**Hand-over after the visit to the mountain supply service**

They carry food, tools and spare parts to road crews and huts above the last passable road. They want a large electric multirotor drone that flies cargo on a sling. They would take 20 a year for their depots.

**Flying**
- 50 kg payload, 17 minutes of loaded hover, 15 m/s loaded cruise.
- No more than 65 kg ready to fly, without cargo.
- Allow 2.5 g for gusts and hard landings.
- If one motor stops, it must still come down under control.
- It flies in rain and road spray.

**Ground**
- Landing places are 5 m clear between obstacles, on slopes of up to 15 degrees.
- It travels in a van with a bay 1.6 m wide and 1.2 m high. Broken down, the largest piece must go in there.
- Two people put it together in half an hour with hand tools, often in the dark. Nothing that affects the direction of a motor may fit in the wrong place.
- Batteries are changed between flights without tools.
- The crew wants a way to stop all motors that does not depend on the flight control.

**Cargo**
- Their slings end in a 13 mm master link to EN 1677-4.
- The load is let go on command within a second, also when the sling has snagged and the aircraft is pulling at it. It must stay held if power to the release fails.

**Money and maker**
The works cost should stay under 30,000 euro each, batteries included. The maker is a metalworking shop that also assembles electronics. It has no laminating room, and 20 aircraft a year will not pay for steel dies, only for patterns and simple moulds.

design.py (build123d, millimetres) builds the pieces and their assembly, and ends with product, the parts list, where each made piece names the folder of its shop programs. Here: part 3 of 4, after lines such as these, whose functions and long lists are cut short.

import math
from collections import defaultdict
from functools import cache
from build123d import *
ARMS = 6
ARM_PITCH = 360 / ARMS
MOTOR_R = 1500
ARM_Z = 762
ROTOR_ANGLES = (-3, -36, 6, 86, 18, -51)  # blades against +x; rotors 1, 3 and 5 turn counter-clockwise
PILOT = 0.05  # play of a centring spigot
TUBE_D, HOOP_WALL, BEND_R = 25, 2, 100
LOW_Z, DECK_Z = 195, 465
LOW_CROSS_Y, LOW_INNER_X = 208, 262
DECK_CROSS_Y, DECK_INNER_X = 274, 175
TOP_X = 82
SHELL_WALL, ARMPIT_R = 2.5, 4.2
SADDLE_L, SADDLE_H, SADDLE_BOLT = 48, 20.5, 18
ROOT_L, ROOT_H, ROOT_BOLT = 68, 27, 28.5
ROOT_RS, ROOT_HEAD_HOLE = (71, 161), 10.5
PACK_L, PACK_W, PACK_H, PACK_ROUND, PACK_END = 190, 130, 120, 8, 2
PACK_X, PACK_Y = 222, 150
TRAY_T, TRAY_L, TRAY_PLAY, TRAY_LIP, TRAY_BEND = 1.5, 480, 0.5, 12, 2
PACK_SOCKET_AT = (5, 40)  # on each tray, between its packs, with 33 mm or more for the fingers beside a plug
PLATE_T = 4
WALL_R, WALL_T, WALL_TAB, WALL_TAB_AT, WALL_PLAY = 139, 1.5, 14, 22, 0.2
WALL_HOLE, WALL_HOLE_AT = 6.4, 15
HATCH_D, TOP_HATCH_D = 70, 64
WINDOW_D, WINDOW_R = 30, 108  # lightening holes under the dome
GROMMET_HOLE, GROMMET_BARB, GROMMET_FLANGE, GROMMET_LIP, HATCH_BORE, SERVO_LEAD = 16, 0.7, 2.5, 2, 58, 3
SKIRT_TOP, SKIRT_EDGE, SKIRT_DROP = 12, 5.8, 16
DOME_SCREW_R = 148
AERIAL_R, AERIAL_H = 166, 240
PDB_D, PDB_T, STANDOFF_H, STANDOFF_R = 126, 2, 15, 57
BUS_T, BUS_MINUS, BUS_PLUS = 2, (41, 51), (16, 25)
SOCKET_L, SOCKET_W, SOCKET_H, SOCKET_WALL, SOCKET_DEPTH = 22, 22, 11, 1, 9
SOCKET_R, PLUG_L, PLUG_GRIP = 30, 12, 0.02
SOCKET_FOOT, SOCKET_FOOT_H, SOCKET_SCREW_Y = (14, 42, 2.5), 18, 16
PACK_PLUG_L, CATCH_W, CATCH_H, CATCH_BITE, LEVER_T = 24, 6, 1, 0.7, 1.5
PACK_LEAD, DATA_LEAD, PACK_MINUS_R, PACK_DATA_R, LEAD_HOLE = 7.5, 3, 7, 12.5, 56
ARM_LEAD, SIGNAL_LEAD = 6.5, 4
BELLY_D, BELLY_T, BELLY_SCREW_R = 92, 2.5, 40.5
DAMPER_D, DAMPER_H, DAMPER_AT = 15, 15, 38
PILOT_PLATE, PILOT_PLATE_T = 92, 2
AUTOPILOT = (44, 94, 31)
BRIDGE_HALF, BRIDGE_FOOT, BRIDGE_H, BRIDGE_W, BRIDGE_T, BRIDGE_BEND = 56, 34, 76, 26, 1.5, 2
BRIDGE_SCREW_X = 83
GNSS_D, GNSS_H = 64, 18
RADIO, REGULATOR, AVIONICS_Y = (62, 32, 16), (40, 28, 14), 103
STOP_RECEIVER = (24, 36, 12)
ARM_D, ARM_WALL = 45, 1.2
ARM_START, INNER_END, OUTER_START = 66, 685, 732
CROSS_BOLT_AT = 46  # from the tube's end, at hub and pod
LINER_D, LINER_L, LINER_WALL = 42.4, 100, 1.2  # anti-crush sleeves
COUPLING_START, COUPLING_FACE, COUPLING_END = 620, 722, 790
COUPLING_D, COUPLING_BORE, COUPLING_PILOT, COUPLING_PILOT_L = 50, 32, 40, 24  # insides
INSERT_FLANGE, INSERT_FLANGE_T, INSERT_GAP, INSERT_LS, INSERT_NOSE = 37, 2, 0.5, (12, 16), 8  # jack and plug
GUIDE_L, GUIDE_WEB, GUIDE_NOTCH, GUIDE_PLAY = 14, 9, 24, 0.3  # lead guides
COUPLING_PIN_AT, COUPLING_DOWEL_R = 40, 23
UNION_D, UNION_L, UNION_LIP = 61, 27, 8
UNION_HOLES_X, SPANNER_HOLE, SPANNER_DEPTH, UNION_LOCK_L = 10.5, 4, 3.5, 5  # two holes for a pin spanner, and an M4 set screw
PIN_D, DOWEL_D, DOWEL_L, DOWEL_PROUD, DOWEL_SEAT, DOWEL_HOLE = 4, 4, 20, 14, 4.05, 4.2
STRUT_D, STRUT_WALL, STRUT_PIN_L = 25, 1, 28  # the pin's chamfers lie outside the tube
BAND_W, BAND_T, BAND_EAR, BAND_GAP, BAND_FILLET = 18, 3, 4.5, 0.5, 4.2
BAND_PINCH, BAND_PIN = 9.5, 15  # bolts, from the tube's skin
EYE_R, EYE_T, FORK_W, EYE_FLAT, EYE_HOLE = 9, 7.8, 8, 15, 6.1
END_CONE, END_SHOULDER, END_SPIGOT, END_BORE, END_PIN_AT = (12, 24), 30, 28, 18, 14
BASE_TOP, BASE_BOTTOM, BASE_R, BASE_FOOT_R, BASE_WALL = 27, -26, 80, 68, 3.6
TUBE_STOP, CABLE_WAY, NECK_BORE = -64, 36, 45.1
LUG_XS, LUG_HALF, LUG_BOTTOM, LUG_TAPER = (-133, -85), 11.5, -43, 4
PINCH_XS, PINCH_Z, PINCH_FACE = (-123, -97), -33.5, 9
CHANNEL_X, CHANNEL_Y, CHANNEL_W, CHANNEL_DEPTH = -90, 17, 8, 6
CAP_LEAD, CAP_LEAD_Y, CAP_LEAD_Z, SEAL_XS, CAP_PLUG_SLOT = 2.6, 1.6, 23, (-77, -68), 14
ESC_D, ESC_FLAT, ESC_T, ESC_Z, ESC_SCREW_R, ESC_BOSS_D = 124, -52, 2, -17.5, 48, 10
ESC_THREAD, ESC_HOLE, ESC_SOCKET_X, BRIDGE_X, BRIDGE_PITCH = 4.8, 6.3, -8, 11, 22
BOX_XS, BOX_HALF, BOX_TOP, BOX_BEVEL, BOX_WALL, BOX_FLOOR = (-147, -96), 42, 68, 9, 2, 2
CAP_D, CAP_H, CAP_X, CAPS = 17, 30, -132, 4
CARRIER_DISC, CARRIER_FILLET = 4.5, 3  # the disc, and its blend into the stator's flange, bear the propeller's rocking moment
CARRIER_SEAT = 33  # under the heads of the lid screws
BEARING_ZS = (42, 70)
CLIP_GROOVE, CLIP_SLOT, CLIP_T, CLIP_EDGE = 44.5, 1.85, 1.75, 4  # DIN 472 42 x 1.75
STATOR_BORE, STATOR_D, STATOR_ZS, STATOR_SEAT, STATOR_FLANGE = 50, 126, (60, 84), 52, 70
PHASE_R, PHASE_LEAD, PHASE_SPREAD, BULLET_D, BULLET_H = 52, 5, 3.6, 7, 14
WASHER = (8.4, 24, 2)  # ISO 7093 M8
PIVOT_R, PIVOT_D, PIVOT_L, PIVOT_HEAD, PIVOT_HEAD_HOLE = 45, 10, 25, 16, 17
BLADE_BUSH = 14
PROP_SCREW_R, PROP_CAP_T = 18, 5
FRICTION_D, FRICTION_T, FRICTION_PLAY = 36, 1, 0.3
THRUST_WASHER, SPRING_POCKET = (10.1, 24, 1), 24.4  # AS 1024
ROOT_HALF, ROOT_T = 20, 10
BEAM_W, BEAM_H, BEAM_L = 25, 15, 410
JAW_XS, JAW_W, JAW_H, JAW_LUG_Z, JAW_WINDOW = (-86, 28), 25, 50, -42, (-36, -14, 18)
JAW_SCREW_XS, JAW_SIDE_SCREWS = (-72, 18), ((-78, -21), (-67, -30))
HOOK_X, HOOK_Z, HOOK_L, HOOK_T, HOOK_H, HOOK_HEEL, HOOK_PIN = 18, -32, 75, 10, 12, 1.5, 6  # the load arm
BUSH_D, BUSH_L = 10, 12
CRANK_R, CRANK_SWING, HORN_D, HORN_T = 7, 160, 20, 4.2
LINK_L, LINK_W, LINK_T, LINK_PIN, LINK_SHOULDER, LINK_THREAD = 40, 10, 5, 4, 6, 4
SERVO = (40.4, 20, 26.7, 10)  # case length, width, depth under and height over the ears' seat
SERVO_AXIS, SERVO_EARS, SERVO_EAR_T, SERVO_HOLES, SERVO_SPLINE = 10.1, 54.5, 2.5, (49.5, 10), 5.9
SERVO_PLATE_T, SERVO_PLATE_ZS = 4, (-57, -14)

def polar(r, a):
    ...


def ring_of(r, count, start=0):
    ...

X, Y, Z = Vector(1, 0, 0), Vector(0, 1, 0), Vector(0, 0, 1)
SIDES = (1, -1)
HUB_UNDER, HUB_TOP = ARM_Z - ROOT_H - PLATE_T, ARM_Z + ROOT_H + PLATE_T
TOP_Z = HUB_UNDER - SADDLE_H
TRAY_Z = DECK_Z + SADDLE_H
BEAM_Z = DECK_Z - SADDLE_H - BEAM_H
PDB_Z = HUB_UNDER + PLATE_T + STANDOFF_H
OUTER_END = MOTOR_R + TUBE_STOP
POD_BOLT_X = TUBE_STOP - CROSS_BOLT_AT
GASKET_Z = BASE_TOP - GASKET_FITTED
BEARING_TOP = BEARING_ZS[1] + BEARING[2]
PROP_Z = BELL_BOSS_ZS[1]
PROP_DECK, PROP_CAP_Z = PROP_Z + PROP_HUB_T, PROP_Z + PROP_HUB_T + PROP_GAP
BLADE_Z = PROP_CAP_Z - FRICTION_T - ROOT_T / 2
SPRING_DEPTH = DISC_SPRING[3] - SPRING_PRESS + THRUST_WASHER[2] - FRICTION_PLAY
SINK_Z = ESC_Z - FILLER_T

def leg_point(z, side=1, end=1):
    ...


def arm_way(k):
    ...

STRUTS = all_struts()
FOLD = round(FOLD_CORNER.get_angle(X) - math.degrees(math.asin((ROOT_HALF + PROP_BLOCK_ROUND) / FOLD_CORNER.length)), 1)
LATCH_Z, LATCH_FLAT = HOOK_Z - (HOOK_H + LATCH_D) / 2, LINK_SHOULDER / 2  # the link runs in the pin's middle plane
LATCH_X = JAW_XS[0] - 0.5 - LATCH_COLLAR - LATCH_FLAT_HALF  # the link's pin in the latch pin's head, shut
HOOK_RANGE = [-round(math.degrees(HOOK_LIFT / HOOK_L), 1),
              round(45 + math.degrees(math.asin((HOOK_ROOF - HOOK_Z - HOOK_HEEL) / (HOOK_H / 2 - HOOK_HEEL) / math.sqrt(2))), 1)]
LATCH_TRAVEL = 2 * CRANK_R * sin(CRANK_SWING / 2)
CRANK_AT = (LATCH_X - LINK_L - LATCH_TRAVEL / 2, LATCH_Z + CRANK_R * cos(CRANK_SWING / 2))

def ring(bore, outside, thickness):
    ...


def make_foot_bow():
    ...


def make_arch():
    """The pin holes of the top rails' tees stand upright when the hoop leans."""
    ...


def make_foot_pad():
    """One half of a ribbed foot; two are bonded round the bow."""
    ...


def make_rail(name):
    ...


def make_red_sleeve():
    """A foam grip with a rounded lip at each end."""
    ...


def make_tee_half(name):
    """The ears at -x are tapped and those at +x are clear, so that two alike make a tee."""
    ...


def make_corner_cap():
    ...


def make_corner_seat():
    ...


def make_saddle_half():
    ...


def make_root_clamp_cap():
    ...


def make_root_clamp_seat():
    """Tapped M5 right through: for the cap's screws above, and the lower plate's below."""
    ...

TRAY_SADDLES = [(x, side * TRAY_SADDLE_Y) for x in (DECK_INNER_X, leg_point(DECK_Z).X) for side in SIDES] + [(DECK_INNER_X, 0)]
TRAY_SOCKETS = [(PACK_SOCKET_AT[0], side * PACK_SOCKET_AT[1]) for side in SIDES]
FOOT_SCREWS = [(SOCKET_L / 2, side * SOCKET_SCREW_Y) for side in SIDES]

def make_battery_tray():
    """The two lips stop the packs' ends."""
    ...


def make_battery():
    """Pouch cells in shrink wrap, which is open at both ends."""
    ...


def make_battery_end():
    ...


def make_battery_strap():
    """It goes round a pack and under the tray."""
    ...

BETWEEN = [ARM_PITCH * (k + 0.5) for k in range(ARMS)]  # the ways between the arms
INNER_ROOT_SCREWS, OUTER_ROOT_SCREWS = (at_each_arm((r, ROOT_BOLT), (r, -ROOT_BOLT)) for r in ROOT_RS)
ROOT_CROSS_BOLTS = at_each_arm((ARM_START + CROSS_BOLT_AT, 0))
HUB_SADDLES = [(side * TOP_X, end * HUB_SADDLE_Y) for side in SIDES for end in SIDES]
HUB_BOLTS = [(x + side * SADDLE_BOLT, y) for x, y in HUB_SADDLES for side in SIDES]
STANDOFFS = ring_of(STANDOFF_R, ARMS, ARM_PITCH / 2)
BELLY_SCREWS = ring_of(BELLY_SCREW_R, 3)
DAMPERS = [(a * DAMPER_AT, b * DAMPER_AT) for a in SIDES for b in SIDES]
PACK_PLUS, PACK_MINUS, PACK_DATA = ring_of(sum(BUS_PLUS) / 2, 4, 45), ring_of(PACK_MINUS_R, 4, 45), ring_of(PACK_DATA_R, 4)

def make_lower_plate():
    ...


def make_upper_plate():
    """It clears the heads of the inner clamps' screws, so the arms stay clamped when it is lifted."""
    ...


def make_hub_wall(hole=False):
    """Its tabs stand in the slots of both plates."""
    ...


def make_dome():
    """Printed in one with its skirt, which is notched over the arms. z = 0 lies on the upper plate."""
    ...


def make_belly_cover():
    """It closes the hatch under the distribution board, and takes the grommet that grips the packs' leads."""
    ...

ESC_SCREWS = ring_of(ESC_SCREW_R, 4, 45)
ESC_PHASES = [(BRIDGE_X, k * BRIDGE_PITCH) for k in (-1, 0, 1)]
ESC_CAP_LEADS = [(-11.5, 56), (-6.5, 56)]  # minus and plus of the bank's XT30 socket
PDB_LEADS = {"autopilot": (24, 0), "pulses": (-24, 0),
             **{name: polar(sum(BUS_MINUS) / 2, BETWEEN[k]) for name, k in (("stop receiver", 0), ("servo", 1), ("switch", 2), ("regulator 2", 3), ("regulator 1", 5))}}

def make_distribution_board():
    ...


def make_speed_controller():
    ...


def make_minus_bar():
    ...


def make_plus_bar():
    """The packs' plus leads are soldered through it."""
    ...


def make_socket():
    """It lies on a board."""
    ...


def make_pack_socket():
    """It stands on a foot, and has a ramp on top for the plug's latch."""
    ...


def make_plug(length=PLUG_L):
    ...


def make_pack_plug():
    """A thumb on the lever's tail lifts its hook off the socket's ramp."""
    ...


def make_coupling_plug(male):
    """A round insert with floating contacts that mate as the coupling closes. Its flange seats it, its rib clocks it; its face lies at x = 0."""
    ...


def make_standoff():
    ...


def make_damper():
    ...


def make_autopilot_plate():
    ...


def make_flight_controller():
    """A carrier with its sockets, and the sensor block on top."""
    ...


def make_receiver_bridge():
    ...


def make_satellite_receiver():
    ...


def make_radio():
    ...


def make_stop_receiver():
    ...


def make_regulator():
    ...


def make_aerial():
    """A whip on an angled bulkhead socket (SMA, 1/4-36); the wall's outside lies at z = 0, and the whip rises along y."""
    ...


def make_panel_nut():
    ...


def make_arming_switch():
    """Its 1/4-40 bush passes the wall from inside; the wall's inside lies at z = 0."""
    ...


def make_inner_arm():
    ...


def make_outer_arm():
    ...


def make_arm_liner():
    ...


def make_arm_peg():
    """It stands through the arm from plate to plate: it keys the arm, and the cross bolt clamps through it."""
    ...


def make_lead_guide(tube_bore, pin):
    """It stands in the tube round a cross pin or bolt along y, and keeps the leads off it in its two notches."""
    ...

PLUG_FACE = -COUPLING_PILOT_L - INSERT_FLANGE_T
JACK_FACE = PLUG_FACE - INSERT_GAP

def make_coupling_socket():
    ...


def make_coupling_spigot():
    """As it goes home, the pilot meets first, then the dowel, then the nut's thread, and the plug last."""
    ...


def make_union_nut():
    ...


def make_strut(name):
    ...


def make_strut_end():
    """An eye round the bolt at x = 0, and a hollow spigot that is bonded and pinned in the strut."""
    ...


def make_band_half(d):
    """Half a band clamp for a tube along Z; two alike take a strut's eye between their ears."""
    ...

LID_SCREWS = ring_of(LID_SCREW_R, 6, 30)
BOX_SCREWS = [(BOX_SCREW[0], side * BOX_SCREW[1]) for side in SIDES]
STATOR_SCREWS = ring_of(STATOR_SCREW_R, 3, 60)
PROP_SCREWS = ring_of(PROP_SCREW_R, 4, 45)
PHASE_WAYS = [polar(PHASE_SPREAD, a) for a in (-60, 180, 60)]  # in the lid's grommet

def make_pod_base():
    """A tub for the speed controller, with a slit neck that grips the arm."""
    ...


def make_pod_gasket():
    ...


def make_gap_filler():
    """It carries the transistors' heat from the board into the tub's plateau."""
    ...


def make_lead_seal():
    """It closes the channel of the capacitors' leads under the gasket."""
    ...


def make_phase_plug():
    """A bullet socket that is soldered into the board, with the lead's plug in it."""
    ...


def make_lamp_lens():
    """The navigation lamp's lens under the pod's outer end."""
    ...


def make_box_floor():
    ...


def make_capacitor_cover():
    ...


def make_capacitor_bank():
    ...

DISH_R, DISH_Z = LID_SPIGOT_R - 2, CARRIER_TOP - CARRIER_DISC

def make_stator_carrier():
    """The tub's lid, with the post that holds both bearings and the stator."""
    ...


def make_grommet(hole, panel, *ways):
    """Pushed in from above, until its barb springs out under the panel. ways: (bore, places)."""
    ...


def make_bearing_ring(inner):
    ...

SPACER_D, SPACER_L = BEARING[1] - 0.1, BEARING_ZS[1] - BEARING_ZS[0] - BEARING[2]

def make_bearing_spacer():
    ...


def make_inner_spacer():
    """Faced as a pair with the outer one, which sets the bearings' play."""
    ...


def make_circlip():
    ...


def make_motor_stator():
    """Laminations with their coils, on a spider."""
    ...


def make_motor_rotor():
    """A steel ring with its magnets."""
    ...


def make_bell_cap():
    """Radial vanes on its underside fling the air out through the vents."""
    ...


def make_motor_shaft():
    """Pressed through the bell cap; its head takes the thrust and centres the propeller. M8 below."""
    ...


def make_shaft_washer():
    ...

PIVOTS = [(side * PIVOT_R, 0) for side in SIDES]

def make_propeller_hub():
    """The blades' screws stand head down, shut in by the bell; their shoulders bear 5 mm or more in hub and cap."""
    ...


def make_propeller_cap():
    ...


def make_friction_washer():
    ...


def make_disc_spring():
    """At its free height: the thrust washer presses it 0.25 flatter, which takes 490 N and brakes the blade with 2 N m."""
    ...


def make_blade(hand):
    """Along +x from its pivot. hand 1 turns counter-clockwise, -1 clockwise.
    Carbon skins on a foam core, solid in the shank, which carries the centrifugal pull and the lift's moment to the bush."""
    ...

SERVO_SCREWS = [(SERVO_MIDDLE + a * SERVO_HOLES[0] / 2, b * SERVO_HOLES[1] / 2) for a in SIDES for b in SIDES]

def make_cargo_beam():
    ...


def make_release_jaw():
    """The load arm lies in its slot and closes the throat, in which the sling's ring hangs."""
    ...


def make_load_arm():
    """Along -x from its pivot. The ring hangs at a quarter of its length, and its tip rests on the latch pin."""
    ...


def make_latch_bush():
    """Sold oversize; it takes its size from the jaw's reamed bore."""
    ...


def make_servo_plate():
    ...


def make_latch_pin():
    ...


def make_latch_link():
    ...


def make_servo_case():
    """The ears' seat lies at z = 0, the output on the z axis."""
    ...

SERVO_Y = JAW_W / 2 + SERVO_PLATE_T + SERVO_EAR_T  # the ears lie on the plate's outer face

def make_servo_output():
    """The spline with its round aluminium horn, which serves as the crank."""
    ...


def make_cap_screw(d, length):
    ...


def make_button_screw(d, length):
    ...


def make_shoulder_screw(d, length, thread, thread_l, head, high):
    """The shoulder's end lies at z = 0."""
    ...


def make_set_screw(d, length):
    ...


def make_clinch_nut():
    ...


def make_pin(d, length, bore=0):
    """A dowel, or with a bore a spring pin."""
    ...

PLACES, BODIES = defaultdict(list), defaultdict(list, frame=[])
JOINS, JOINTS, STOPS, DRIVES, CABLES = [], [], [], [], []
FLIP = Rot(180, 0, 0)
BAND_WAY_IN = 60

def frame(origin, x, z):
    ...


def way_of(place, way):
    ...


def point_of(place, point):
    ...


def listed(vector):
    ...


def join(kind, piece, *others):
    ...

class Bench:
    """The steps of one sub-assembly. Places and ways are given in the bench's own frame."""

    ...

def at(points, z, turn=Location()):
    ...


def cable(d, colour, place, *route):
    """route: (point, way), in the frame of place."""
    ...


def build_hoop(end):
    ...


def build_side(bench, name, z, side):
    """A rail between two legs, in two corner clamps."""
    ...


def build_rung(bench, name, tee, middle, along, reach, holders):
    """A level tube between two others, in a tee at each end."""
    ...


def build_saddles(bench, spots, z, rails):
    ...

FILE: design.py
def build_release():
    """The load arm puts a quarter of the load on the pin. At a friction of 0.6, freeing 50 kg takes 95 N, or 0.7 N m at the servo,
    and a snagged sling (1760 N) 2.4 N m. Shut, the crank stands near its dead centre; without power a finger turns it."""
    bench = Bench("release", Pos(0, 0, BEAM_Z))
    side_on = Rot(90, 0, 0)  # z toward -y
    servo, hook = Pos(CRANK_AT[0], SERVO_Y, CRANK_AT[1]) * side_on, Pos(HOOK_X, 0, HOOK_Z) * side_on
    crank = servo * Rot(0, 0, CRANK_SWING / 2 - 90)
    pins = [Pos(LATCH_X - x, LATCH_FLAT, LATCH_Z) * side_on for x in (LINK_L, 0)]
    jaw = bench.put("Release jaw")
    for x in (BUSH_L, 0):
        join("press", jaw, bench.put("Latch bush", Pos(JAW_XS[0] + x, 0, LATCH_Z) * Rot(0, 90, 0), -X, 30))
    arm = bench.put("Load arm", hook, -Z, 30, "load arm")
    bench.put("Hook screw", hook * Pos(0, 0, -JAW_W / 2), -Y, 45)
    bench.drive("Lock nut M5", [hook * Pos(0, 0, -JAW_W / 2) * FLIP])
    latch = bench.put("Latch pin", Pos(LATCH_X, 0, LATCH_Z), -X, 40, "latch pin")
    bench.put("Servo plate", Pos(0, JAW_W / 2 + SERVO_PLATE_T, 0) * side_on, Y, 20)
    bench.drive("Screw M4x14", [side_on * p for p in at(JAW_SIDE_SCREWS, -JAW_W / 2 - SERVO_PLATE_T, FLIP)])
    bench.step([bench.copy("Servo case", servo), bench.copy("Servo output", crank, "crank")], Y, 25)
    bench.drive("Button screw M4x8", [servo * p for p in at(SERVO_SCREWS, 0, FLIP)])
    bench.put("Latch link", pins[0] * Pos(LINK_L / 2, 0, (LINK_SHOULDER - LINK_T) / 2), -Y, 20, "link")
    for pin, body in zip(pins, ("crank", "latch pin")):
        bench.drive("Link screw", [pin], body)
    bench.put("Cargo beam", Pos(0, 0, BEAM_H / 2), Z, 20)
    bench.drive("Button screw M5x25", at([(x, 0) for x in JAW_SCREW_XS], BEAM_H))
    spot = [listed((bench.place * place).position) for place in (servo, *pins, hook)]
    JOINTS.extend([{"name": "cargo latch", "type": "hinge", "on": "frame", "moves": "crank", "at": spot[0], "axis": [0, 1, 0], "range": [0, CRANK_SWING]},
                   {"name": "link", "type": "hinge", "on": "crank", "moves": "link", "at": spot[1], "axis": [0, 1, 0]},
                   {"name": "latch pin", "type": "slide", "on": "frame", "moves": "latch pin", "at": [0, 0, BEAM_Z + LATCH_Z], "axis": [-1, 0, 0], "range": [0, LATCH_TRAVEL]},
                   {"name": "load arm", "type": "hinge", "on": "frame", "moves": "load arm", "at": spot[3], "axis": [0, -1, 0], "range": HOOK_RANGE,
                    "after": {"cargo latch": CRANK_SWING}, "holds_by": [latch, arm]}])
    STOPS.extend({"joint": "load arm", "at": angle, "between": [arm, jaw]} for angle in HOOK_RANGE)
    DRIVES.append({"joint": "cargo latch", "by": ["Servo case-1", "Servo output-1"], "rated": 1.1, "peak": 3.2, "speed": 400, "brake": False})
    return bench, {"between": ["link", "latch pin"], "at": spot[2], "axis": [0, 1, 0]}


def tray_place(side):
    return Rot(0, 0, 90 - 90 * side) * Pos(PACK_X, 0, TRAY_Z)


def build_cage(bench):
    for end in (-1, 1):
        bench.take(build_hoop(end), Y * end if end > 0 else None)
    low = [build_side(bench, "Low rail", LOW_Z, side) for side in SIDES]
    cross = [build_rung(bench, "Low cross tube", "Reducing tee half", Vector(0, end * LOW_CROSS_Y, LOW_Z), X, leg_point(LOW_Z).X, low) for end in SIDES]
    for side in SIDES:
        build_rung(bench, "Low inner rail", "Small tee half", Vector(side * LOW_INNER_X, 0, LOW_Z), Y, LOW_CROSS_Y, cross)
    deck = [build_side(bench, "Deck rail", DECK_Z, side) for side in SIDES]
    cross = [build_rung(bench, "Deck cross tube", "Large tee half", Vector(0, end * DECK_CROSS_Y, DECK_Z), X, leg_point(DECK_Z).X, deck) for end in SIDES]
    inner = [build_rung(bench, "Battery rail", "Large tee half", Vector(side * DECK_INNER_X, 0, DECK_Z), Y, DECK_CROSS_Y, cross) for side in SIDES]
    release, loop = build_release()
    for side, *rails in zip(SIDES, inner, deck):
        build_saddles(bench, [(side * x, y) for x, y in TRAY_SADDLES], DECK_Z, [rails[x > DECK_INNER_X] for x, _ in TRAY_SADDLES])
        bench.put("Battery tray", tray_place(side), Z, 30)
    bench.take(release, -Z, 30)
    for screw, middle, under in (("Button screw M5x50", False, DECK_Z - SADDLE_H), ("Screw M5x65", True, BEAM_Z)):
        bolts = [(side * x + way * SADDLE_BOLT, y) for x, y in TRAY_SADDLES if (y == 0) == middle for side in SIDES for way in SIDES]
        bench.drive(screw, at(bolts, TRAY_Z + TRAY_T))
        bench.drive("Lock nut M5", at(bolts, under, FLIP))
    top = {side: build_rung(bench, "Top rail", "Large tee half", Vector(side * TOP_X, 0, TOP_Z), Y, leg_point(TOP_Z).Y, ("Arch-2", "Arch-1")) for side in SIDES}
    build_saddles(bench, HUB_SADDLES, TOP_Z, [top[x / TOP_X] for x, _ in HUB_SADDLES])
    return loop


def arm_place(k):
    return Rot(0, 0, k * ARM_PITCH) * Pos(0, 0, ARM_Z)


def cross_pin(bench, place, length, *holders):
    """A spring pin along y through the middle of place."""
    pin = bench.put(f"Spring pin {PIN_D}x{length}", place * Rot(90, 0, 0) * Pos(0, 0, -length / 2), way_of(place, Y), length + 10)
    join("press", pin, *holders)


def coupling_face(k):
    """The couplings of the clockwise arms are turned over, so that no arm goes home at a station of the other hand."""
    return Pos(COUPLING_FACE, 0, 0) * Rot(180 * (k % 2), 0, 0)


def build_inner_arm(k):
    bench, face, pin = Bench(f"inner arm {k + 1}", arm_place(k)), coupling_face(k), Pos(INNER_END - COUPLING_PIN_AT, 0, 0)
    arm = bench.put("Inner arm")
    join("glue", arm, bench.put("Arm liner", Pos(ARM_START, 0, 0), -X, LINER_L + 5), bench.put("Lead guide", pin, X, COUPLING_PIN_AT + GUIDE_L))
    socket = bench.put("Coupling socket", face, X, 75)
    join("glue", socket, arm, bench.put("Coupling jack", face * Pos(JACK_FACE, 0, 0), X, 45))
    cross_pin(bench, pin, COUPLING_D, socket)
    return bench, arm


def build_distribution():
    """The packs' leads are soldered in; then board and bars are dipped in varnish."""
    bench = Bench("distribution", Pos(0, 0, PDB_Z))
    pdb = bench.put("Distribution board")
    join("solder", pdb, *bench.put_all("Power socket", [Rot(0, 0, k * ARM_PITCH) * Pos(SOCKET_R, 0, PDB_T + SOCKET_H / 2) for k in range(ARMS)], Z, 15))
    join("solder", pdb, *[bench.put(name, Pos(0, 0, -BUS_T), -Z, 30) for name in ("Minus bar", "Plus bar")])
    return bench


def wall_place(k):
    way = Vector(*polar(1, BETWEEN[k]), 0)
    return frame(way * (WALL_R - WALL_T / 2) + Z * ARM_Z, Z.cross(way), way)


def build_hub():
    bench = Bench("hub")
    lower = bench.put("Lower plate", Pos(0, 0, HUB_UNDER))
    join("press", lower, *bench.put_all("Clinch nut M5", at(HUB_BOLTS, HUB_UNDER + PLATE_T), Z, 10))
    join("snap", lower, bench.put("Servo grommet", Pos(0, WINDOW_R, HUB_UNDER), Z, 15))
    bench.put_all("Standoff", at(STANDOFFS, HUB_UNDER + PLATE_T), Z, 15)
    bench.take(build_distribution(), Z)
    bench.drive("Button screw M3x6", at(STANDOFFS, PDB_Z + PDB_T))
    for k in range(ARMS):
        join("press", f"Power socket-{k + 1}", bench.put("Power plug", PLACES["Power socket"][k] * Pos(SOCKET_L, 0, 0), arm_way(k), 12))
    clamps = [arm_place(k) * Pos(r, 0, 0) for k in range(ARMS) for r in ROOT_RS]
    below, arms = bench.put_all("Root clamp seat", [place * FLIP for place in clamps], Z), []
    bench.drive("Button screw M5x16", at(INNER_ROOT_SCREWS + OUTER_ROOT_SCREWS, HUB_UNDER, FLIP))
    for k in range(ARMS):
        aside, arm = build_inner_arm(k)
        bench.take(aside, Z, 60)
        arms += [arm] * len(ROOT_RS)
    for arm, *pair in zip(arms, below, bench.put_all("Root clamp cap", clamps, Z)):
        join("clamp", arm, *pair)
    bench.drive("Button screw M5x40", at(INNER_ROOT_SCREWS, ARM_Z + ROOT_H))
    bench.put_all("Arm peg", at(ROOT_CROSS_BOLTS, ARM_Z, Rot(0, 90, 0)), Z, 60)
    bench.put_all("Hub wall", [wall_place(k) for k in (0, 1, 3, 4)], Z, 70)
    bench.put_all("Socket wall", [wall_place(k) for k in (2, 5)], Z, 70)
    switch, aerial = (wall_place(k) * Pos(WALL_HOLE_AT, 0, 0) for k in (2, 5))
    bench.put("Arming switch", switch, way_of(switch, -Z), 22)
    bench.drive("Panel nut", [switch * Pos(0, 0, WALL_T)])
    top = Bench("upper plate", Pos(0, 0, HUB_TOP))
    join("snap", top.put("Upper plate", Pos(0, 0, -PLATE_T)), top.put("Hatch grommet", Pos(0, 0, -PLATE_T), Z, 15))
    top.put_all("Damper", at(DAMPERS, 0), Z, 10)
    top.drive("Button screw M4x8", at(DAMPERS, -PLATE_T, FLIP))
    bench.put("Aerial", aerial * Pos(0, 0, WALL_T), way_of(aerial, Z), 15)
    bench.put("Panel nut", aerial * FLIP, way_of(aerial, -Z), 10)
    bench.take(top, Z, 20)
    bench.drive("Button screw M5x40", at(OUTER_ROOT_SCREWS, HUB_TOP))
    bench.drive("Screw M5x70", at(ROOT_CROSS_BOLTS, HUB_TOP))
    bench.drive("Lock nut M5", at(ROOT_CROSS_BOLTS, HUB_UNDER, FLIP))
    belly = Bench("belly cover", Pos(0, 0, HUB_UNDER))
    join("snap", belly.put("Belly cover"), belly.put("Lead grommet", Pos(0, 0, -BELLY_T), Z, 15))
    bench.take(belly, -Z, 20)
    bench.drive("Button screw M3x6", at(BELLY_SCREWS, HUB_UNDER - BELLY_T, FLIP))
    return bench


def build_motor(k, pod, rotor):
    """Its propeller lifts 200 N at 1640 rpm and 12 N m, which is the loaded hover, and 480 N at 2500 rpm and 27 N m."""
    body = f"rotor {k + 1}"
    bench = Bench(f"motor {k + 1}", pod)
    carrier, inner = bench.put("Stator carrier"), []
    for z in BEARING_ZS[::-1]:
        rings = [bench.copy("Bearing outer ring", Pos(0, 0, z)), bench.copy("Bearing inner ring", Pos(0, 0, z), body)]
        bench.step(rings, -Z, 70)
        join("press", carrier, rings[0])
        inner.append(rings[1])
        if z > BEARING_ZS[0]:
            bench.put("Bearing spacer", Pos(0, 0, z - SPACER_L), -Z, 60)
            bench.put("Inner spacer", Pos(0, 0, z - SPACER_L), -Z, 60, body)
    join("snap", carrier, bench.put("Circlip", Pos(0, 0, BEARING_ZS[0] - CLIP_T), -Z, 25))
    join("snap", carrier, bench.put("Phase grommet", Pos(PHASE_R, 0, DISH_Z), Z, 15))
    stator = bench.put("Motor stator", way=Z)
    bench.drive("Screw M4x12", at(STATOR_SCREWS, STATOR_SEAT + 4))
    bell = Bench(f"bell {k + 1}", rotor, body)
    cap = bell.put("Bell cap")
    shaft, magnets = bell.put("Motor shaft", way=Z, travel=65), bell.put("Motor rotor", way=-Z, travel=55)
    join("press", shaft, cap, *inner)
    join("glue", cap, magnets)
    bench.take(bell, Z, 55)
    bench.put("Shaft washer", Pos(0, 0, BEARING_ZS[0] - WASHER[2]), -Z, 25, body)
    bench.drive("Button screw M8x16", [Pos(0, 0, BEARING_ZS[0] - WASHER[2]) * FLIP], body)  # clamps the inner rings, and carries thrust but no torque
    JOINTS.append({"name": body, "type": "hinge", "on": "frame", "moves": body, "at": listed(point_of(pod, Z * BEARING_TOP)), "axis": [0, 0, SIDES[k % 2]]})
    DRIVES.append({"joint": body, "by": [stator, magnets], "rated": 15, "peak": 35, "speed": 2500 * 6, "brake": False})
    return bench


def build_tub(k, pod):
    """The controller's room is shut against spray from above; two holes in its floor drain it."""
    bench = Bench(f"tub {k + 1}", pod)
    base = bench.put("Pod base")
    join("glue", base, bench.put("Lamp lens", Pos(0, 0, BASE_BOTTOM), -Z, 15))
    join("glue", base, bench.put("Gap filler", Pos(0, 0, SINK_Z), in_place="poured"))  # it only clings, and peels off
    esc, socket_place = Bench(f"controller {k + 1}", pod), Pos(ESC_SOCKET_X, 0, ESC_Z + ESC_T + SOCKET_H / 2) * Rot(0, 0, 180)
    controller, socket = esc.put("Speed controller", Pos(0, 0, ESC_Z)), esc.put("Power socket", socket_place, Z, 15)
    join("solder", controller, socket, *esc.put_all("Phase plug", at(ESC_PHASES, ESC_Z + ESC_T), Z, 15))
    bench.take(esc, Z, 60)
    bench.drive("Button screw M3x6", at(ESC_SCREWS, ESC_Z + ESC_T))
    join("press", socket, bench.put("Power plug", socket_place * Pos(SOCKET_L, 0, 0), -X, 10))
    return bench, base


def rotor_place(k):
    return Pos(arm_way(k) * MOTOR_R + Z * ARM_Z) * Rot(0, 0, ROTOR_ANGLES[k])

def build_outer_arm(k):
    """The tub stays open until it is bolted on and the capacitor bank is plugged in."""
    bench, face, pod = Bench(f"outer arm {k + 1}", arm_place(k)), coupling_face(k), Pos(MOTOR_R, 0, 0)
    arm, pin = bench.put("Outer arm"), Pos(OUTER_START + COUPLING_PIN_AT, 0, 0)
    join("glue", arm, bench.put("Lead guide", pin, -X, COUPLING_PIN_AT + GUIDE_L))
    spigot = bench.put("Coupling spigot", face, -X, 70)
    join("glue", spigot, arm, bench.put("Coupling plug", face * Pos(PLUG_FACE, 0, 0), -X, 25),
         bench.put(f"Dowel {DOWEL_D}x{DOWEL_L}", face * Pos(-DOWEL_PROUD, 0, COUPLING_DOWEL_R) * Rot(0, 90, 0), -X, 15))
    cross_pin(bench, pin, COUPLING_D, spigot)
    bench.put("Union nut", Pos(COUPLING_FACE, 0, 0), X, OUTER_END - COUPLING_FACE + UNION_L)
    liner = bench.put("Arm liner", Pos(OUTER_END, 0, 0) * Rot(0, 0, 180), X, LINER_L + 5)
    join("glue", liner, arm, bench.put("Neck guide", pod * Pos(POD_BOLT_X, 0, 0) * Rot(90, 0, 0), X, CROSS_BOLT_AT + GUIDE_L))
    aside, base = build_tub(k, arm_place(k) * pod)
    bench.take(aside, X, 80)
    join("clamp", base, arm)
    floor, deck = bench.put("Box floor", pod * Pos(0, 0, BASE_TOP), Z, 10), pod * Pos(0, 0, BASE_TOP + BOX_FLOOR)
    bench.drive("Screw M5x80", [deck * Pos(POD_BOLT_X, 0, 0)])
    bench.drive("Screw M5x20", [pod * Pos(x, PINCH_FACE, PINCH_Z) * Rot(-90, 0, 0) for x in PINCH_XS])
    bench.drive("Lock nut M5", [pod * Pos(POD_BOLT_X, 0, LUG_BOTTOM) * FLIP])
    join("glue", floor, bench.put("Capacitor bank", deck * Pos(CAP_X, 0, 0), Z, 10))
    join("glue", base, bench.put("Lead seal", pod, in_place="poured"))
    bench.put("Pod gasket", pod * Pos(0, 0, GASKET_Z), Z, 10)
    bench.take(build_motor(k, arm_place(k) * pod, rotor_place(k)), Z, 15)
    bench.drive("Screw M4x16", [pod * p for p in at(LID_SCREWS, CARRIER_SEAT)])
    bench.put("Capacitor cover", deck, Z, 40)
    bench.drive("Screw M3x12", [deck * p for p in at(BOX_SCREWS, 4)])
    return bench


def build_strut(bench, name, line, holders):
    # A fixture holds the hub and the six motors level, and each band in its place, until the epoxy has set; their pinch bolts also clamp them
    (*_, pin0), (*_, fork1, pin1) = line
    axis = (pin1 - pin0).normalized()
    ends = [frame(pin, axis * side, (axis * side).cross(way.cross(fork))) for side, (_, way, fork, pin) in zip(SIDES, line)]
    aside = Bench(f"strut {len(PLACES['Strut end']) // 2 + 1}")
    strut = aside.put(name, ends[0] * Pos(END_SHOULDER, 0, 0))
    for place in ends:
        eye = aside.put("Strut end", place, way_of(place, -X), END_SPIGOT + 5)
        join("glue", strut, eye)
        cross_pin(aside, place * Pos(END_SHOULDER + END_PIN_AT, 0, 0), STRUT_PIN_L, eye, strut)
    for band, d, holder, (middle, way, fork, _) in zip(("Small band half", "Large band half"), (TUBE_D, ARM_D), holders, line):
        places = sorted((frame(middle, fork, way * side) for side in SIDES), key=lambda place: way_of(place, Y).dot(fork1))
        if d == TUBE_D:
            join("glue", holder, bench.put(band, places[0], path=[listed(way_of(places[0], Y) * d), listed(fork * BAND_WAY_IN)]))
            bench.take(aside, way_of(places[1], Y), BAND_WAY_IN)
        else:
            join("glue", holder, bench.put(band, places[0], way_of(places[0], Y), BAND_WAY_IN))
        join("glue", holder, bench.put(band, places[1], way_of(places[1], Y), BAND_WAY_IN))
        for x, y, screw, nut in ((d / 2 + BAND_PIN, FORK_W / 2 + BAND_EAR, "Button screw M6x25", "Lock nut M6"), (-d / 2 - BAND_PINCH, BAND_GAP + BAND_EAR, "Button screw M4x16", "Lock nut M4")):
            for piece, place in zip((screw, nut), places):
                bench.drive(piece, [place * Pos(x, y, 0) * Rot(-90, 0, 0)])


def build_avionics(bench):
    deck = HUB_TOP + DAMPER_H + PILOT_PLATE_T
    plate = bench.put("Autopilot plate", Pos(0, 0, HUB_TOP + DAMPER_H), Z, 10)
    bench.drive("Button screw M4x6", at(DAMPERS, deck))
    join("glue", plate, bench.put("Flight controller", Pos(0, 0, deck), Z, 10))  # foam tape, here and under the units that follow
    join("glue", "Upper plate-1", bench.put("Radio", Pos(0, -AVIONICS_Y, HUB_TOP), Z, 10),
         bench.put("Stop receiver", Rot(0, 0, BETWEEN[0]) * Pos(WINDOW_R, 0, HUB_TOP), Z, 10),
         *bench.put_all("Regulator", at([(side * (REGULATOR[0] / 2 + 2), AVIONICS_Y) for side in SIDES], HUB_TOP), Z, 10))
    bridge = bench.put("Receiver bridge", Pos(0, 0, HUB_TOP), Z, 60)
    bench.drive("Button screw M4x6", at([(side * BRIDGE_SCREW_X, 0) for side in SIDES], HUB_TOP + BRIDGE_T))
    join("glue", bridge, bench.put("Satellite receiver", Pos(0, 0, HUB_TOP + BRIDGE_H), Z, 10))
    bench.put("Dome", Pos(0, 0, HUB_TOP), Z, AERIAL_H)
    bench.drive("Button screw M4x10", at(ring_of(DOME_SCREW_R, ARMS), HUB_TOP + SKIRT_EDGE))


def build_packs(bench):
    seats = [tray_place(side) * p for side in SIDES for p in at(TRAY_SOCKETS, TRAY_T + SOCKET_FOOT_H)]
    sockets = [bench.put("Pack socket", seat, path=[[0, 0, TRAY_LIP + 3], listed(way_of(seat, X) * 260)]) for seat in seats]
    bench.drive("Screw M4x12", [seat * p for seat in seats for p in at(FOOT_SCREWS, SOCKET_FOOT[2] - SOCKET_FOOT_H)])
    bench.drive("Lock nut M4", [seat * p for seat in seats for p in at(FOOT_SCREWS, -TRAY_T - SOCKET_FOOT_H, FLIP)])
    for a in SIDES:
        for b in SIDES:
            place = Pos(a * PACK_X, b * PACK_Y, TRAY_Z + TRAY_T)
            pack = [bench.copy("Battery", place)] + [bench.copy("Battery end", place * Rot(0, 0, turn) * Pos(PACK_L / 2 - PACK_END - 0.5, 0, 0)) for turn in (0, 180)]
            bench.step(pack, None, 0, path=[[0, 0, TRAY_LIP + 3], [a * 260, 0, 0]])
            join("glue", *pack)
            join("tie", bench.put("Battery strap", place, in_place="threaded"), pack[0])  # closed by hook and loop
    for socket, seat in zip(sockets, seats):
        join("snap", socket, bench.put("Pack plug", seat * Pos(SOCKET_L, 0, 0), way_of(seat, X), 15))


def build_propeller(bench, k):
    body, hand = f"rotor {k + 1}", ("ccw", "cw")[k % 2]
    aside = Bench(f"propeller {k + 1}", rotor_place(k), body)
    hub, top = aside.put("Propeller hub", Pos(0, 0, PROP_Z)), PROP_CAP_Z + PROP_CAP_T
    aside.put_all("Blade screw", at(PIVOTS, top, FLIP), -Z, 50)
    aside.put_all("Disc spring", at(PIVOTS, PROP_DECK - SPRING_DEPTH), Z, 40)
    aside.put_all("Thrust washer", at(PIVOTS, PROP_DECK + FRICTION_PLAY - THRUST_WASHER[2]), Z, 40)
    washers = aside.put_all("Friction washer", at(PIVOTS, PROP_DECK + FRICTION_PLAY), Z, 40)
    for n, washer in enumerate(washers):
        name, place = f"blade {k + 1}{'ab'[n]}", Rot(0, 0, 180 * n) * Pos(PIVOT_R, 0, BLADE_Z)
        blade, bush = aside.copy(f"Blade {hand}", place, name), aside.copy("Blade bush", place * Pos(0, 0, -ROOT_T / 2), name)
        aside.step([blade, bush], Z, 40)
        join("glue", blade, bush)
        JOINTS.append({"name": name, "type": "hinge", "on": body, "moves": name, "at": listed((aside.place * place).position), "axis": [0, 0, 1],
                       "range": [-FOLD, FOLD], "holds_by": [washer, blade]})
        STOPS.extend({"joint": name, "at": side * FOLD, "between": [blade, hub]} for side in SIDES)
    aside.put_all("Friction washer", at(PIVOTS, BLADE_Z + ROOT_T / 2), Z, 30)
    aside.put("Propeller cap", Pos(0, 0, PROP_CAP_Z), Z, 25)
    aside.drive("Lock nut M8", at(PIVOTS, top))
    bench.take(aside, Z, 20)
    bench.drive("Button screw M5x40", [aside.place * p for p in at(PROP_SCREWS, top)], body)


# Rails and their consumers:
#   67 V main bus, 210 A in loaded hover. Four 18-cell packs in parallel, each with its own 200 A fuse, by a latched anti-spark plug on its tray
#     and two 6 AWG leads to the distribution board and its two copper bars. Each pack reports its current and temperature on a CAN bus of the packs'
#     own; by these and the controllers' currents the flight controller limits bursts to 600 A, which lifts about twice the loaded weight.
#   Rotors 1 to 6: from that board, each through a 125 A fuse, by two 8 AWG leads and a shielded cable inside its arm, through the coupling's plug pair,
#     to the pod's speed controller (35 A from the bus in hover; 57 A a phase in hover, 165 A for seconds); from there three plugged phase leads
#     to the stator, and two to the capacitor bank. The throttle is a pulse on a core of its own for each rotor; CAN at 250 kbit/s brings back speed,
#     current and temperature, and stands in for a lost pulse. The controllers are sensorless, brake electrically, and light the navigation lamps.
#   5.3 V, 5 A, twice: two regulators on fused feeds of the board supply the flight controller, and through it the radio and the satellite receiver.
#   Cargo servo: 7.4 V, 3 A from the second regulator's other output (6 A), with the flight controller's signal, by way of the board.
#   Stop: the arming switch, or the relay of a stop receiver with its own cell and transmitter, shorts the stop line and so shuts all six bridges without
#     their programs. The receiver holds it shorted until the crew is clear. A broken lead stops no motor, and a short in one arm only that one.
def lay_arm_cables(k):
    """Places across the arm (y, z) of plus, minus and signal. The pod's socket faces the hub's, so the pair takes half a turn on its way."""
    hub_z, pod_z = PDB_Z + PDB_T + SOCKET_H / 2 - ARM_Z, ESC_Z + ESC_T + SOCKET_H / 2
    straight, crossing, swapped = ((5, -8.5), (-5, -8.5), (0, 8)), ((0, -2.5), (0, -12), (0, 8)), ((-5, -8.5), (5, -8.5), (0, 8))
    inner_way, joint, outer_way = (crossing, swapped, swapped) if k % 2 else (straight, straight, crossing)
    inner = [(SOCKET_R + SOCKET_L + PLUG_L, ((6.8, hub_z), (-6.8, hub_z), (0, hub_z + 2))), (ARM_START + CROSS_BOLT_AT, ((8, -7), (-8, -7), (7, 6))),
             ((ARM_START + INNER_END) / 2, inner_way), (INNER_END - COUPLING_PIN_AT, joint), (COUPLING_FACE + JACK_FACE - INSERT_LS[0], joint)]
    outer = [(COUPLING_FACE + PLUG_FACE + INSERT_LS[1], joint), (OUTER_START + COUPLING_PIN_AT, joint), ((OUTER_START + OUTER_END) / 2, outer_way),
             (MOTOR_R + POD_BOLT_X, ((-8.5, -5), (8.5, -5), (8.5, 5))), (MOTOR_R + ESC_SOCKET_X - SOCKET_L - PLUG_L, ((-6.8, pod_z), (6.8, pod_z), (0, pod_z + 2)))]
    for n, (d, colour) in enumerate(((ARM_LEAD, "red"), (ARM_LEAD, "black"), (SIGNAL_LEAD, "grey"))):
        for stations in (inner, outer):
            cable(d, colour, arm_place(k), *[((x, *across[n]), X) for x, across in stations])


def lay_pod_cables(pod):
    for (x, y), (u, v) in zip(ESC_PHASES, PHASE_WAYS):
        side = math.copysign(1, y)  # each lead lies in a loop, so that the lid lifts far enough to unplug it
        loop = ((((-4, side * 26, 16), -X), ((-20, side * 41, 19), Y * side), ((6, side * 57, 22), X), ((52, side * 22, 23), -Y * side)) if y else
                (((-4, -3, 15), (-1, -0.4, 0)), ((-24, -14, 16), -X), ((-39, 1, 17), Y), ((-22, 16, 22), X), ((31, 0, 24), X)))
        cable(PHASE_LEAD, "black", pod, ((x, y, ESC_Z + ESC_T + BULLET_H), Z), *loop, ((PHASE_R + u, v, DISH_Z - 3), Z), ((PHASE_R + u, v, STATOR_ZS[0] - 3), Z))
    for colour, (x, y), side in zip(("black", "red"), ESC_CAP_LEADS, SIDES):
        y0 = CHANNEL_Y + side * CAP_LEAD_Y
        cable(CAP_LEAD, colour, pod, ((CAP_X + CAP_D / 2, (CAP_D + 1) / 2 + side * CAP_LEAD_Y, BASE_TOP + 11), X), ((-98, y0 - 1, BASE_TOP + 9), (1, 0.1, -0.4)),
              ((CHANNEL_X, y0, BASE_TOP + 1), (1, 0, -1.5)), ((CHANNEL_X + 11, y0, CAP_LEAD_Z), X), ((TUBE_STOP + 12, y0, CAP_LEAD_Z), X),
              ((x - 20, y - 9, 17), (1, 0.8, -0.4)), ((x, y, 0), -Z), ((x, y, ESC_Z + ESC_T), -Z))


def lay_pack_cables(turn):
    """Both packs of one tray: from the pack's outer end to its plug, and from the socket up through the belly cover."""
    end, level, plug = PACK_X + PACK_L / 2, TRAY_Z + TRAY_T + SOCKET_FOOT_H, PACK_X + PACK_SOCKET_AT[0] + SOCKET_L + PACK_PLUG_L
    for b in SIDES:
        n, middle = 0 if b > 0 else -1, b * PACK_SOCKET_AT[1]
        for d, colour, side, z, (x, y) in ((PACK_LEAD, "red", 1, 92, PACK_PLUS[n]), (PACK_LEAD, "black", -1, 60, PACK_MINUS[n]), (DATA_LEAD, "grey", 0, 22, PACK_DATA[n])):
            lane, up = middle + side * 6.8, level + 2 * (side == 0)
            if side:
                cable(d, colour, turn, ((end - 0.5, b * (PACK_Y - 30), TRAY_Z + z), X), ((end + 38 - 4 * side, b * 80, TRAY_Z + (z + 20) / 2), (0, -b, (20 - z) / 90)), ((end, lane, up), -X), ((plug, lane, up), -X))
            else:
                cable(d, "orange", turn, ((end - 0.5, b * (PACK_Y + 20), TRAY_Z + z), X), ((end + 34, b * PACK_Y, TRAY_Z - 5), (0.3, -b, -1)), ((end + 36, b * 90, TRAY_Z - 35), -Y * b),
                      ((end + 28, b * 42, TRAY_Z), (-0.3, -b * 0.4, 1)), ((end, lane, up), -X), ((plug, lane, up), -X))
            cable(d, colour, turn, ((PACK_X + PACK_SOCKET_AT[0], lane, up), -X), ((150, lane, level + 22 + 9 * side), (-1, 0, 0.6)),
                  ((x + 28, (y + lane) / 2, HUB_UNDER - (115 - 9 * side if side else 92)), (-0.55, -b * 0.15, 1)), ((x, y, HUB_UNDER - 25), Z), ((x, y, PDB_Z - BUS_T * (side > 0)), Z))


def lay_cables():
    here = Location()
    for k in range(ARMS):
        lay_arm_cables(k)
        lay_pod_cables(arm_place(k) * Pos(MOTOR_R, 0, 0))
    for turn in (0, 180):
        lay_pack_cables(Rot(0, 0, turn))
    board_top, gap, sockets = PDB_Z + PDB_T, HUB_TOP + 6, HUB_TOP + DAMPER_H + PILOT_PLATE_T + AUTOPILOT[2] / 2 - 3
    for side in SIDES:
        x = side * (REGULATOR[0] / 2 + 2)
        cable(4, "red", here, ((*PDB_LEADS[f"regulator {1 + (side < 0)}"], board_top), Z), ((side * 27, -12, HUB_TOP - 18), (-side, 1, 0.3)), ((side * 11, 16, HUB_TOP - 4), (0, 1, 1)),
              ((side * 14, 38, gap + 1), (side * 0.3, 1, 0)), ((x, 66, gap), Y), ((x, AVIONICS_Y - REGULATOR[1] / 2, gap), Y))
        cable(3, "red", here, ((x - side * 8, AVIONICS_Y - REGULATOR[1] / 2, gap + 1), -Y), ((side * 13, 66, sockets), (0, -0.5, 1)), ((side * 13, 50, sockets + 16), -Y), ((side * 13, 38.5, sockets), -Z))
    for name, x in (("autopilot", 0), ("pulses", -13)):
        cable(4, "grey", here, ((*PDB_LEADS[name], board_top), Z), ((x * 0.7 + 3, -14, HUB_TOP - 8), (0, -0.5, 1)), ((x, -38, gap + 1), -Y), ((x, -50, gap + 1), -Y), ((x, -66, sockets), Z),
              ((x, -52, sockets + 18), Y), ((x, -38.5, sockets), -Z))
    cable(3, "grey", here, ((13, RADIO[1] / 2 - AVIONICS_Y, gap + 2), Y), ((13, -66, sockets), (0, 0.5, 1)), ((13, -50, sockets + 16), Y), ((13, -38.5, sockets), -Z))
    cable(3, "black", here, ((0, GNSS_D / 2, HUB_TOP + BRIDGE_H + 5), Y), ((0, 48, HUB_TOP + BRIDGE_H - 12), -Z), ((0, 29.5, sockets), -Z))
    switch, aerial, window = wall_place(2) * Pos(WALL_HOLE_AT, 0, 0), wall_place(5) * Pos(WALL_HOLE_AT, 0, 0), Vector(*polar(WINDOW_R - 6, BETWEEN[5]), 0)
    cable(2.5, "black", here, (point_of(aerial, Z * (WALL_T - 8)), way_of(aerial, -Z)), (window + Z * (HUB_TOP - 2), Z), ((68, -76, HUB_TOP + 14), (-1, -1, 0)), ((RADIO[0] / 2, -AVIONICS_Y, gap + 2), -X))
    inward = way_of(switch, -Z)
    cable(2.5, "grey", here, (point_of(switch, Z * -14), inward), (inward * -80 + Z * (ARM_Z + 8), inward), (inward * -56 + Z * (ARM_Z + 8), inward), ((*PDB_LEADS["switch"], board_top), -Z))
    cable(2.5, "grey", Rot(0, 0, BETWEEN[0]), ((WINDOW_R - STOP_RECEIVER[0] / 2, 0, gap + 2), -X), ((36, 0, gap + 1), -X), ((24, 0, HUB_TOP - 4), -Z),
          ((36, 0, HUB_TOP - 17), X), ((math.hypot(*PDB_LEADS["stop receiver"]), 0, board_top), -Z))
    lead = Vector(CRANK_AT[0] + SERVO_AXIS, SERVO_Y + SERVO[2] - 4, BEAM_Z + CRANK_AT[1])
    cable(SERVO_LEAD, "black", here, (lead, X), (lead + Vector(24, 12, 30), Z), ((-50, 85, DECK_Z + 120), (0.4, 0.2, 1)), ((0, WINDOW_R, HUB_UNDER - 10), Z), ((0, WINDOW_R, HUB_UNDER + 12), Z),
          ((0, 88, ARM_Z + 6), -Y), ((0, 58, ARM_Z + 8), -Y), ((*PDB_LEADS["servo"], board_top), -Z))


def build_all():
    bench = Bench("aircraft")
    loop = build_cage(bench)
    bench.take(build_hub(), Z, 30)
    bench.drive("Button screw M5x50", at(HUB_BOLTS, TOP_Z - SADDLE_H, FLIP))
    for k in range(ARMS):
        bench.take(build_outer_arm(k), arm_way(k), 45)
    bench.drive("Set screw M4x5", [arm_place(k) * Pos(COUPLING_FACE + UNION_HOLES_X, 0, -COUPLING_D / 2 - UNION_LOCK_L) * FLIP for k in range(ARMS)])
    for name, line in STRUTS:
        (foot, *_), (head, *_) = line
        k = round(math.degrees(math.atan2(head.Y, head.X)) / ARM_PITCH) % ARMS
        short = name.startswith("Short")
        build_strut(bench, name, line, (f"{'Arch' if short else 'Foot bow'}-{1 + (foot.Y > 0)}", f"{'Inner' if short else 'Outer'} arm-{k + 1}"))
    build_avionics(bench)
    build_packs(bench)
    for k in range(ARMS):
        build_propeller(bench, k)
    lay_cables()
    return bench.steps, loop


def copies(name, piece):
    return [place * piece for place in PLACES[name]]


def made(name, material, finish, **more):
    return {name: {"folder": name.lower().replace(" ", "_"), "material": material, "finish": finish, **more}}


def bought(name, sold_as, material, finish, grams, **more):
    return {name: {"bought": sold_as, "material": material, "finish": finish, "grams": grams, **more}}


def thread(male, d, pitch, start, end):
    return {"male": male, "d": d, "pitch": pitch, "from": list(start), "to": list(end)}


AL, HARD_AL, SHEET_AL = "aluminium 6061-T6", "aluminium 7075-T6", "aluminium 5052-H32"
ANODISED, POWDER, TUBE_PAINT = "#17181b anodised aluminium", "#17181b paint", "#2b2d30 paint"
MOTOR = "frameless outrunner motor 126 x 24, 36 slots, 42 poles, 45 rpm/V, 15 N m, 35 N m peak"
PACK = "lithium polymer pack 18S, 66.6 V, 18 Ah, 180 A, with protection board, 200 A fuse, thermistor and current sensor on CAN"
CARGO_SERVO = "digital servo 40 x 20 x 37 with a round aluminium horn (four M3 on 14 mm), 7.4 V, 270 deg, 3.2 N m"
BLADES = "folding propeller blades 56 inch, moulded carbon with bonded steel root bushes, weighed and balanced in pairs, 2600 rpm"
POLES_RATED = "2 + 5 poles, 100 V, 150 A, 200 A peak"

if __name__ == "__main__":
    order, latch_loop = build_all()
    assembly = Compound(children=[
        *copies("Foot bow", make_foot_bow()),  # Foot bow
        *copies("Arch", make_arch()),  # Arch
        *copies("Foot pad", make_foot_pad()),  # Foot pad
        *copies("Low rail", make_rail("Low rail")),  # Low rail
        *copies("Deck rail", make_rail("Deck rail")),  # Deck rail
        *copies("Top rail", make_rail("Top rail")),  # Top rail
        *copies("Low cross tube", make_rail("Low cross tube")),  # Low cross tube
        *copies("Low inner rail", make_rail("Low inner rail")),  # Low inner rail
        *copies("Deck cross tube", make_rail("Deck cross tube")),  # Deck cross tube
        *copies("Battery rail", make_rail("Battery rail")),  # Battery rail
        *copies("Red sleeve", make_red_sleeve()),  # Red sleeve
        *copies("Corner cap", make_corner_cap()),  # Corner cap
        *copies("Corner seat", make_corner_seat()),  # Corner seat
        *copies("Large tee half", make_tee_half("Large tee half")),  # Large tee half
        *copies("Reducing tee half", make_tee_half("Reducing tee half")),  # Reducing tee half
        *copies("Small tee half", make_tee_half("Small tee half")),  # Small tee half
        *copies("Saddle half", make_saddle_half()),  # Saddle half
        *copies("Battery tray", make_battery_tray()),  # Battery tray
        *copies("Battery", make_battery()),  # Battery
        *copies("Battery end", make_battery_end()),  # Battery end
        *copies("Battery strap", make_battery_strap()),  # Battery strap
        *copies("Lower plate", make_lower_plate()),  # Lower plate
        *copies("Upper plate", make_upper_plate()),  # Upper plate
        *copies("Hub wall", make_hub_wall()),  # Hub wall
        *copies("Socket wall", make_hub_wall(hole=True)),  # Socket wall
        *copies("Root clamp cap", make_root_clamp_cap()),  # Root clamp cap
        *copies("Root clamp seat", make_root_clamp_seat()),  # Root clamp seat
        *copies("Dome", make_dome()),  # Dome
        *copies("Belly cover", make_belly_cover()),  # Belly cover
        *copies("Distribution board", make_distribution_board()),  # Distribution board
        *copies("Minus bar", make_minus_bar()),  # Minus bar
        *copies("Plus bar", make_plus_bar()),  # Plus bar
        *copies("Power socket", make_socket()),  # Power socket
        *copies("Pack socket", make_pack_socket()),  # Pack socket
        *copies("Power plug", make_plug()),  # Power plug
        *copies("Pack plug", make_pack_plug()),  # Pack plug
        *copies("Standoff", make_standoff()),  # Standoff
        *copies("Damper", make_damper()),  # Damper
        *copies("Autopilot plate", make_autopilot_plate()),  # Autopilot plate
        *copies("Receiver bridge", make_receiver_bridge()),  # Receiver bridge
        *copies("Flight controller", make_flight_controller()),  # Flight controller
        *copies("Satellite receiver", make_satellite_receiver()),  # Satellite receiver
        *copies("Radio", make_radio()),  # Radio
        *copies("Stop receiver", make_stop_receiver()),  # Stop receiver
        *copies("Regulator", make_regulator()),  # Regulator
        *copies("Aerial", make_aerial()),  # Aerial
        *copies("Arming switch", make_arming_switch()),  # Arming switch
        *copies("Panel nut", make_panel_nut()),  # Panel nut
        *copies("Inner arm", make_inner_arm()),  # Inner arm
        *copies("Outer arm", make_outer_arm()),  # Outer arm
        *copies("Arm liner", make_arm_liner()),  # Arm liner
        *copies("Arm peg", make_arm_peg()),  # Arm peg
        *copies("Lead guide", make_lead_guide(ARM_D - 2 * ARM_WALL, PIN_D)),  # Lead guide
        *copies("Neck guide", make_lead_guide(LINER_D - 2 * LINER_WALL, 5)),  # Neck guide
        *copies("Coupling socket", make_coupling_socket()),  # Coupling socket
        *copies("Coupling spigot", make_coupling_spigot()),  # Coupling spigot
        *copies("Union nut", make_union_nut()),  # Union nut
        *copies("Coupling jack", make_coupling_plug(male=False)),  # Coupling jack
        *copies("Coupling plug", make_coupling_plug(male=True)),  # Coupling plug
        *copies("Long strut right", make_strut("Long strut right")),  # Long strut right
        *copies("Long strut left", make_strut("Long strut left")),  # Long strut left
        *copies("Short strut right", make_strut("Short strut right")),  # Short strut right
        *copies("Short strut left", make_strut("Short strut left")),  # Short strut left
        *copies("Vee strut right", make_strut("Vee strut right")),  # Vee strut right
        *copies("Vee strut left", make_strut("Vee strut left")),  # Vee strut left
        *copies("Strut end", make_strut_end()),  # Strut end
        *copies("Large band half", make_band_half(ARM_D)),  # Large band half
        *copies("Small band half", make_band_half(TUBE_D)),  # Small band half
        *copies("Pod base", make_pod_base()),  # Pod base
        *copies("Pod gasket", make_pod_gasket()),  # Pod gasket
        *copies("Lamp lens", make_lamp_lens()),  # Lamp lens
        *copies("Gap filler", make_gap_filler()),  # Gap filler
        *copies("Lead seal", make_lead_seal()),  # Lead seal
        *copies("Phase plug", make_phase_plug()),  # Phase plug
        *copies("Speed controller", make_speed_controller()),  # Speed controller
        *copies("Box floor", make_box_floor()),  # Box floor
        *copies("Capacitor cover", make_capacitor_cover()),  # Capacitor cover
        *copies("Capacitor bank", make_capacitor_bank()),  # Capacitor bank
        *copies("Stator carrier", make_stator_carrier()),  # Stator carrier
        *copies("Phase grommet", make_grommet(GROMMET_HOLE, CARRIER_DISC, (PHASE_LEAD, PHASE_WAYS))),  # Phase grommet
        *copies("Servo grommet", make_grommet(GROMMET_HOLE, PLATE_T, (SERVO_LEAD, [(0, 0)]))),  # Servo grommet
        *copies("Hatch grommet", make_grommet(TOP_HATCH_D, PLATE_T, (HATCH_BORE, [(0, 0)]))),  # Hatch grommet
        *copies("Lead grommet", make_grommet(LEAD_HOLE, BELLY_T, (PACK_LEAD, PACK_PLUS + PACK_MINUS), (DATA_LEAD, PACK_DATA))),  # Lead grommet
        *copies("Bearing outer ring", make_bearing_ring(inner=False)),  # Bearing outer ring
        *copies("Bearing inner ring", make_bearing_ring(inner=True)),  # Bearing inner ring
        *copies("Bearing spacer", make_bearing_spacer()),  # Bearing spacer
        *copies("Circlip", make_circlip()),  # Circlip
        *copies("Inner spacer", make_inner_spacer()),  # Inner spacer
        *copies("Motor stator", make_motor_stator()),  # Motor stator
        *copies("Motor rotor", make_motor_rotor()),  # Motor rotor
        *copies("Bell cap", make_bell_cap()),  # Bell cap
        *copies("Motor shaft", make_motor_shaft()),  # Motor shaft
        *copies("Shaft washer", make_shaft_washer()),  # Shaft washer
        *copies("Propeller hub", make_propeller_hub()),  # Propeller hub
        *copies("Propeller cap", make_propeller_cap()),  # Propeller cap
        *copies("Friction washer", make_friction_washer()),  # Friction washer
        *copies("Disc spring", make_disc_spring()),  # Disc spring
        *copies("Thrust washer", ring(*THRUST_WASHER)),  # Thrust washer
        *copies("Blade ccw", make_blade(1)),  # Blade ccw
        *copies("Blade cw", make_blade(-1)),  # Blade cw
        *copies("Blade bush", ring(PIVOT_D + PILOT, BLADE_BUSH, ROOT_T)),  # Blade bush
        *copies("Blade screw", make_shoulder_screw(PIVOT_D, PIVOT_L, 8, 13, PIVOT_HEAD, 7)),  # Blade screw
        *copies("Cargo beam", make_cargo_beam()),  # Cargo beam
        *copies("Release jaw", make_release_jaw()),  # Release jaw
        *copies("Load arm", make_load_arm()),  # Load arm
        *copies("Hook screw", make_shoulder_screw(HOOK_PIN, JAW_W, 5, 9.5, 10, 4.5)),  # Hook screw
        *copies("Servo plate", make_servo_plate()),  # Servo plate
        *copies("Latch pin", make_latch_pin()),  # Latch pin
        *copies("Latch link", make_latch_link()),  # Latch link
        *copies("Servo case", make_servo_case()),  # Servo case
        *copies("Servo output", make_servo_output()),  # Servo output
        *copies("Latch bush", make_latch_bush()),  # Latch bush
        *copies("Link screw", make_shoulder_screw(LINK_PIN, LINK_SHOULDER, 3, LINK_THREAD, 7, 3)),  # Link screw
        *copies("Spring pin 4x28", make_pin(PIN_D, STRUT_PIN_L, 2.4)),  # Spring pin 4x28
        *copies("Spring pin 4x30", make_pin(PIN_D, TUBE_D + 2 * SHELL_WALL, 2.4)),  # Spring pin 4x30
        *copies("Spring pin 4x50", make_pin(PIN_D, COUPLING_D, 2.4)),  # Spring pin 4x50
        *copies("Set screw M4x5", make_set_screw(4, UNION_LOCK_L)),  # Set screw M4x5
        *copies("Dowel 4x20", make_pin(DOWEL_D, DOWEL_L)),  # Dowel 4x20
        *copies("Clinch nut M5", make_clinch_nut()),  # Clinch nut M5
        *copies("Screw M3x12", make_cap_screw(3, 12)),  # Screw M3x12
        *copies("Screw M4x12", make_cap_screw(4, 12)),  # Screw M4x12
        *copies("Screw M4x14", make_cap_screw(4, 14)),  # Screw M4x14
        *copies("Screw M4x16", make_cap_screw(4, 16)),  # Screw M4x16
        *copies("Screw M5x20", make_cap_screw(5, 20)),  # Screw M5x20
        *copies("Screw M5x65", make_cap_screw(5, 65)),  # Screw M5x65
        *copies("Screw M5x70", make_cap_screw(5, 70)),  # Screw M5x70
        *copies("Screw M5x80", make_cap_screw(5, 80)),  # Screw M5x80
        *copies("Button screw M3x6", make_button_screw(3, 6)),  # Button screw M3x6

        *copies("Button screw M4x6", make_button_screw(4, 6)),  # Button screw M4x6
        *copies("Button screw M4x8", make_button_screw(4, 8)),  # Button screw M4x8
        *copies("Button screw M4x10", make_button_screw(4, 10)),  # Button screw M4x10
        *copies("Button screw M4x16", make_button_screw(4, 16)),  # Button screw M4x16
        *copies("Button screw M5x16", make_button_screw(5, 16)),  # Button screw M5x16
        *copies("Button screw M5x25", make_button_screw(5, 25)),  # Button screw M5x25
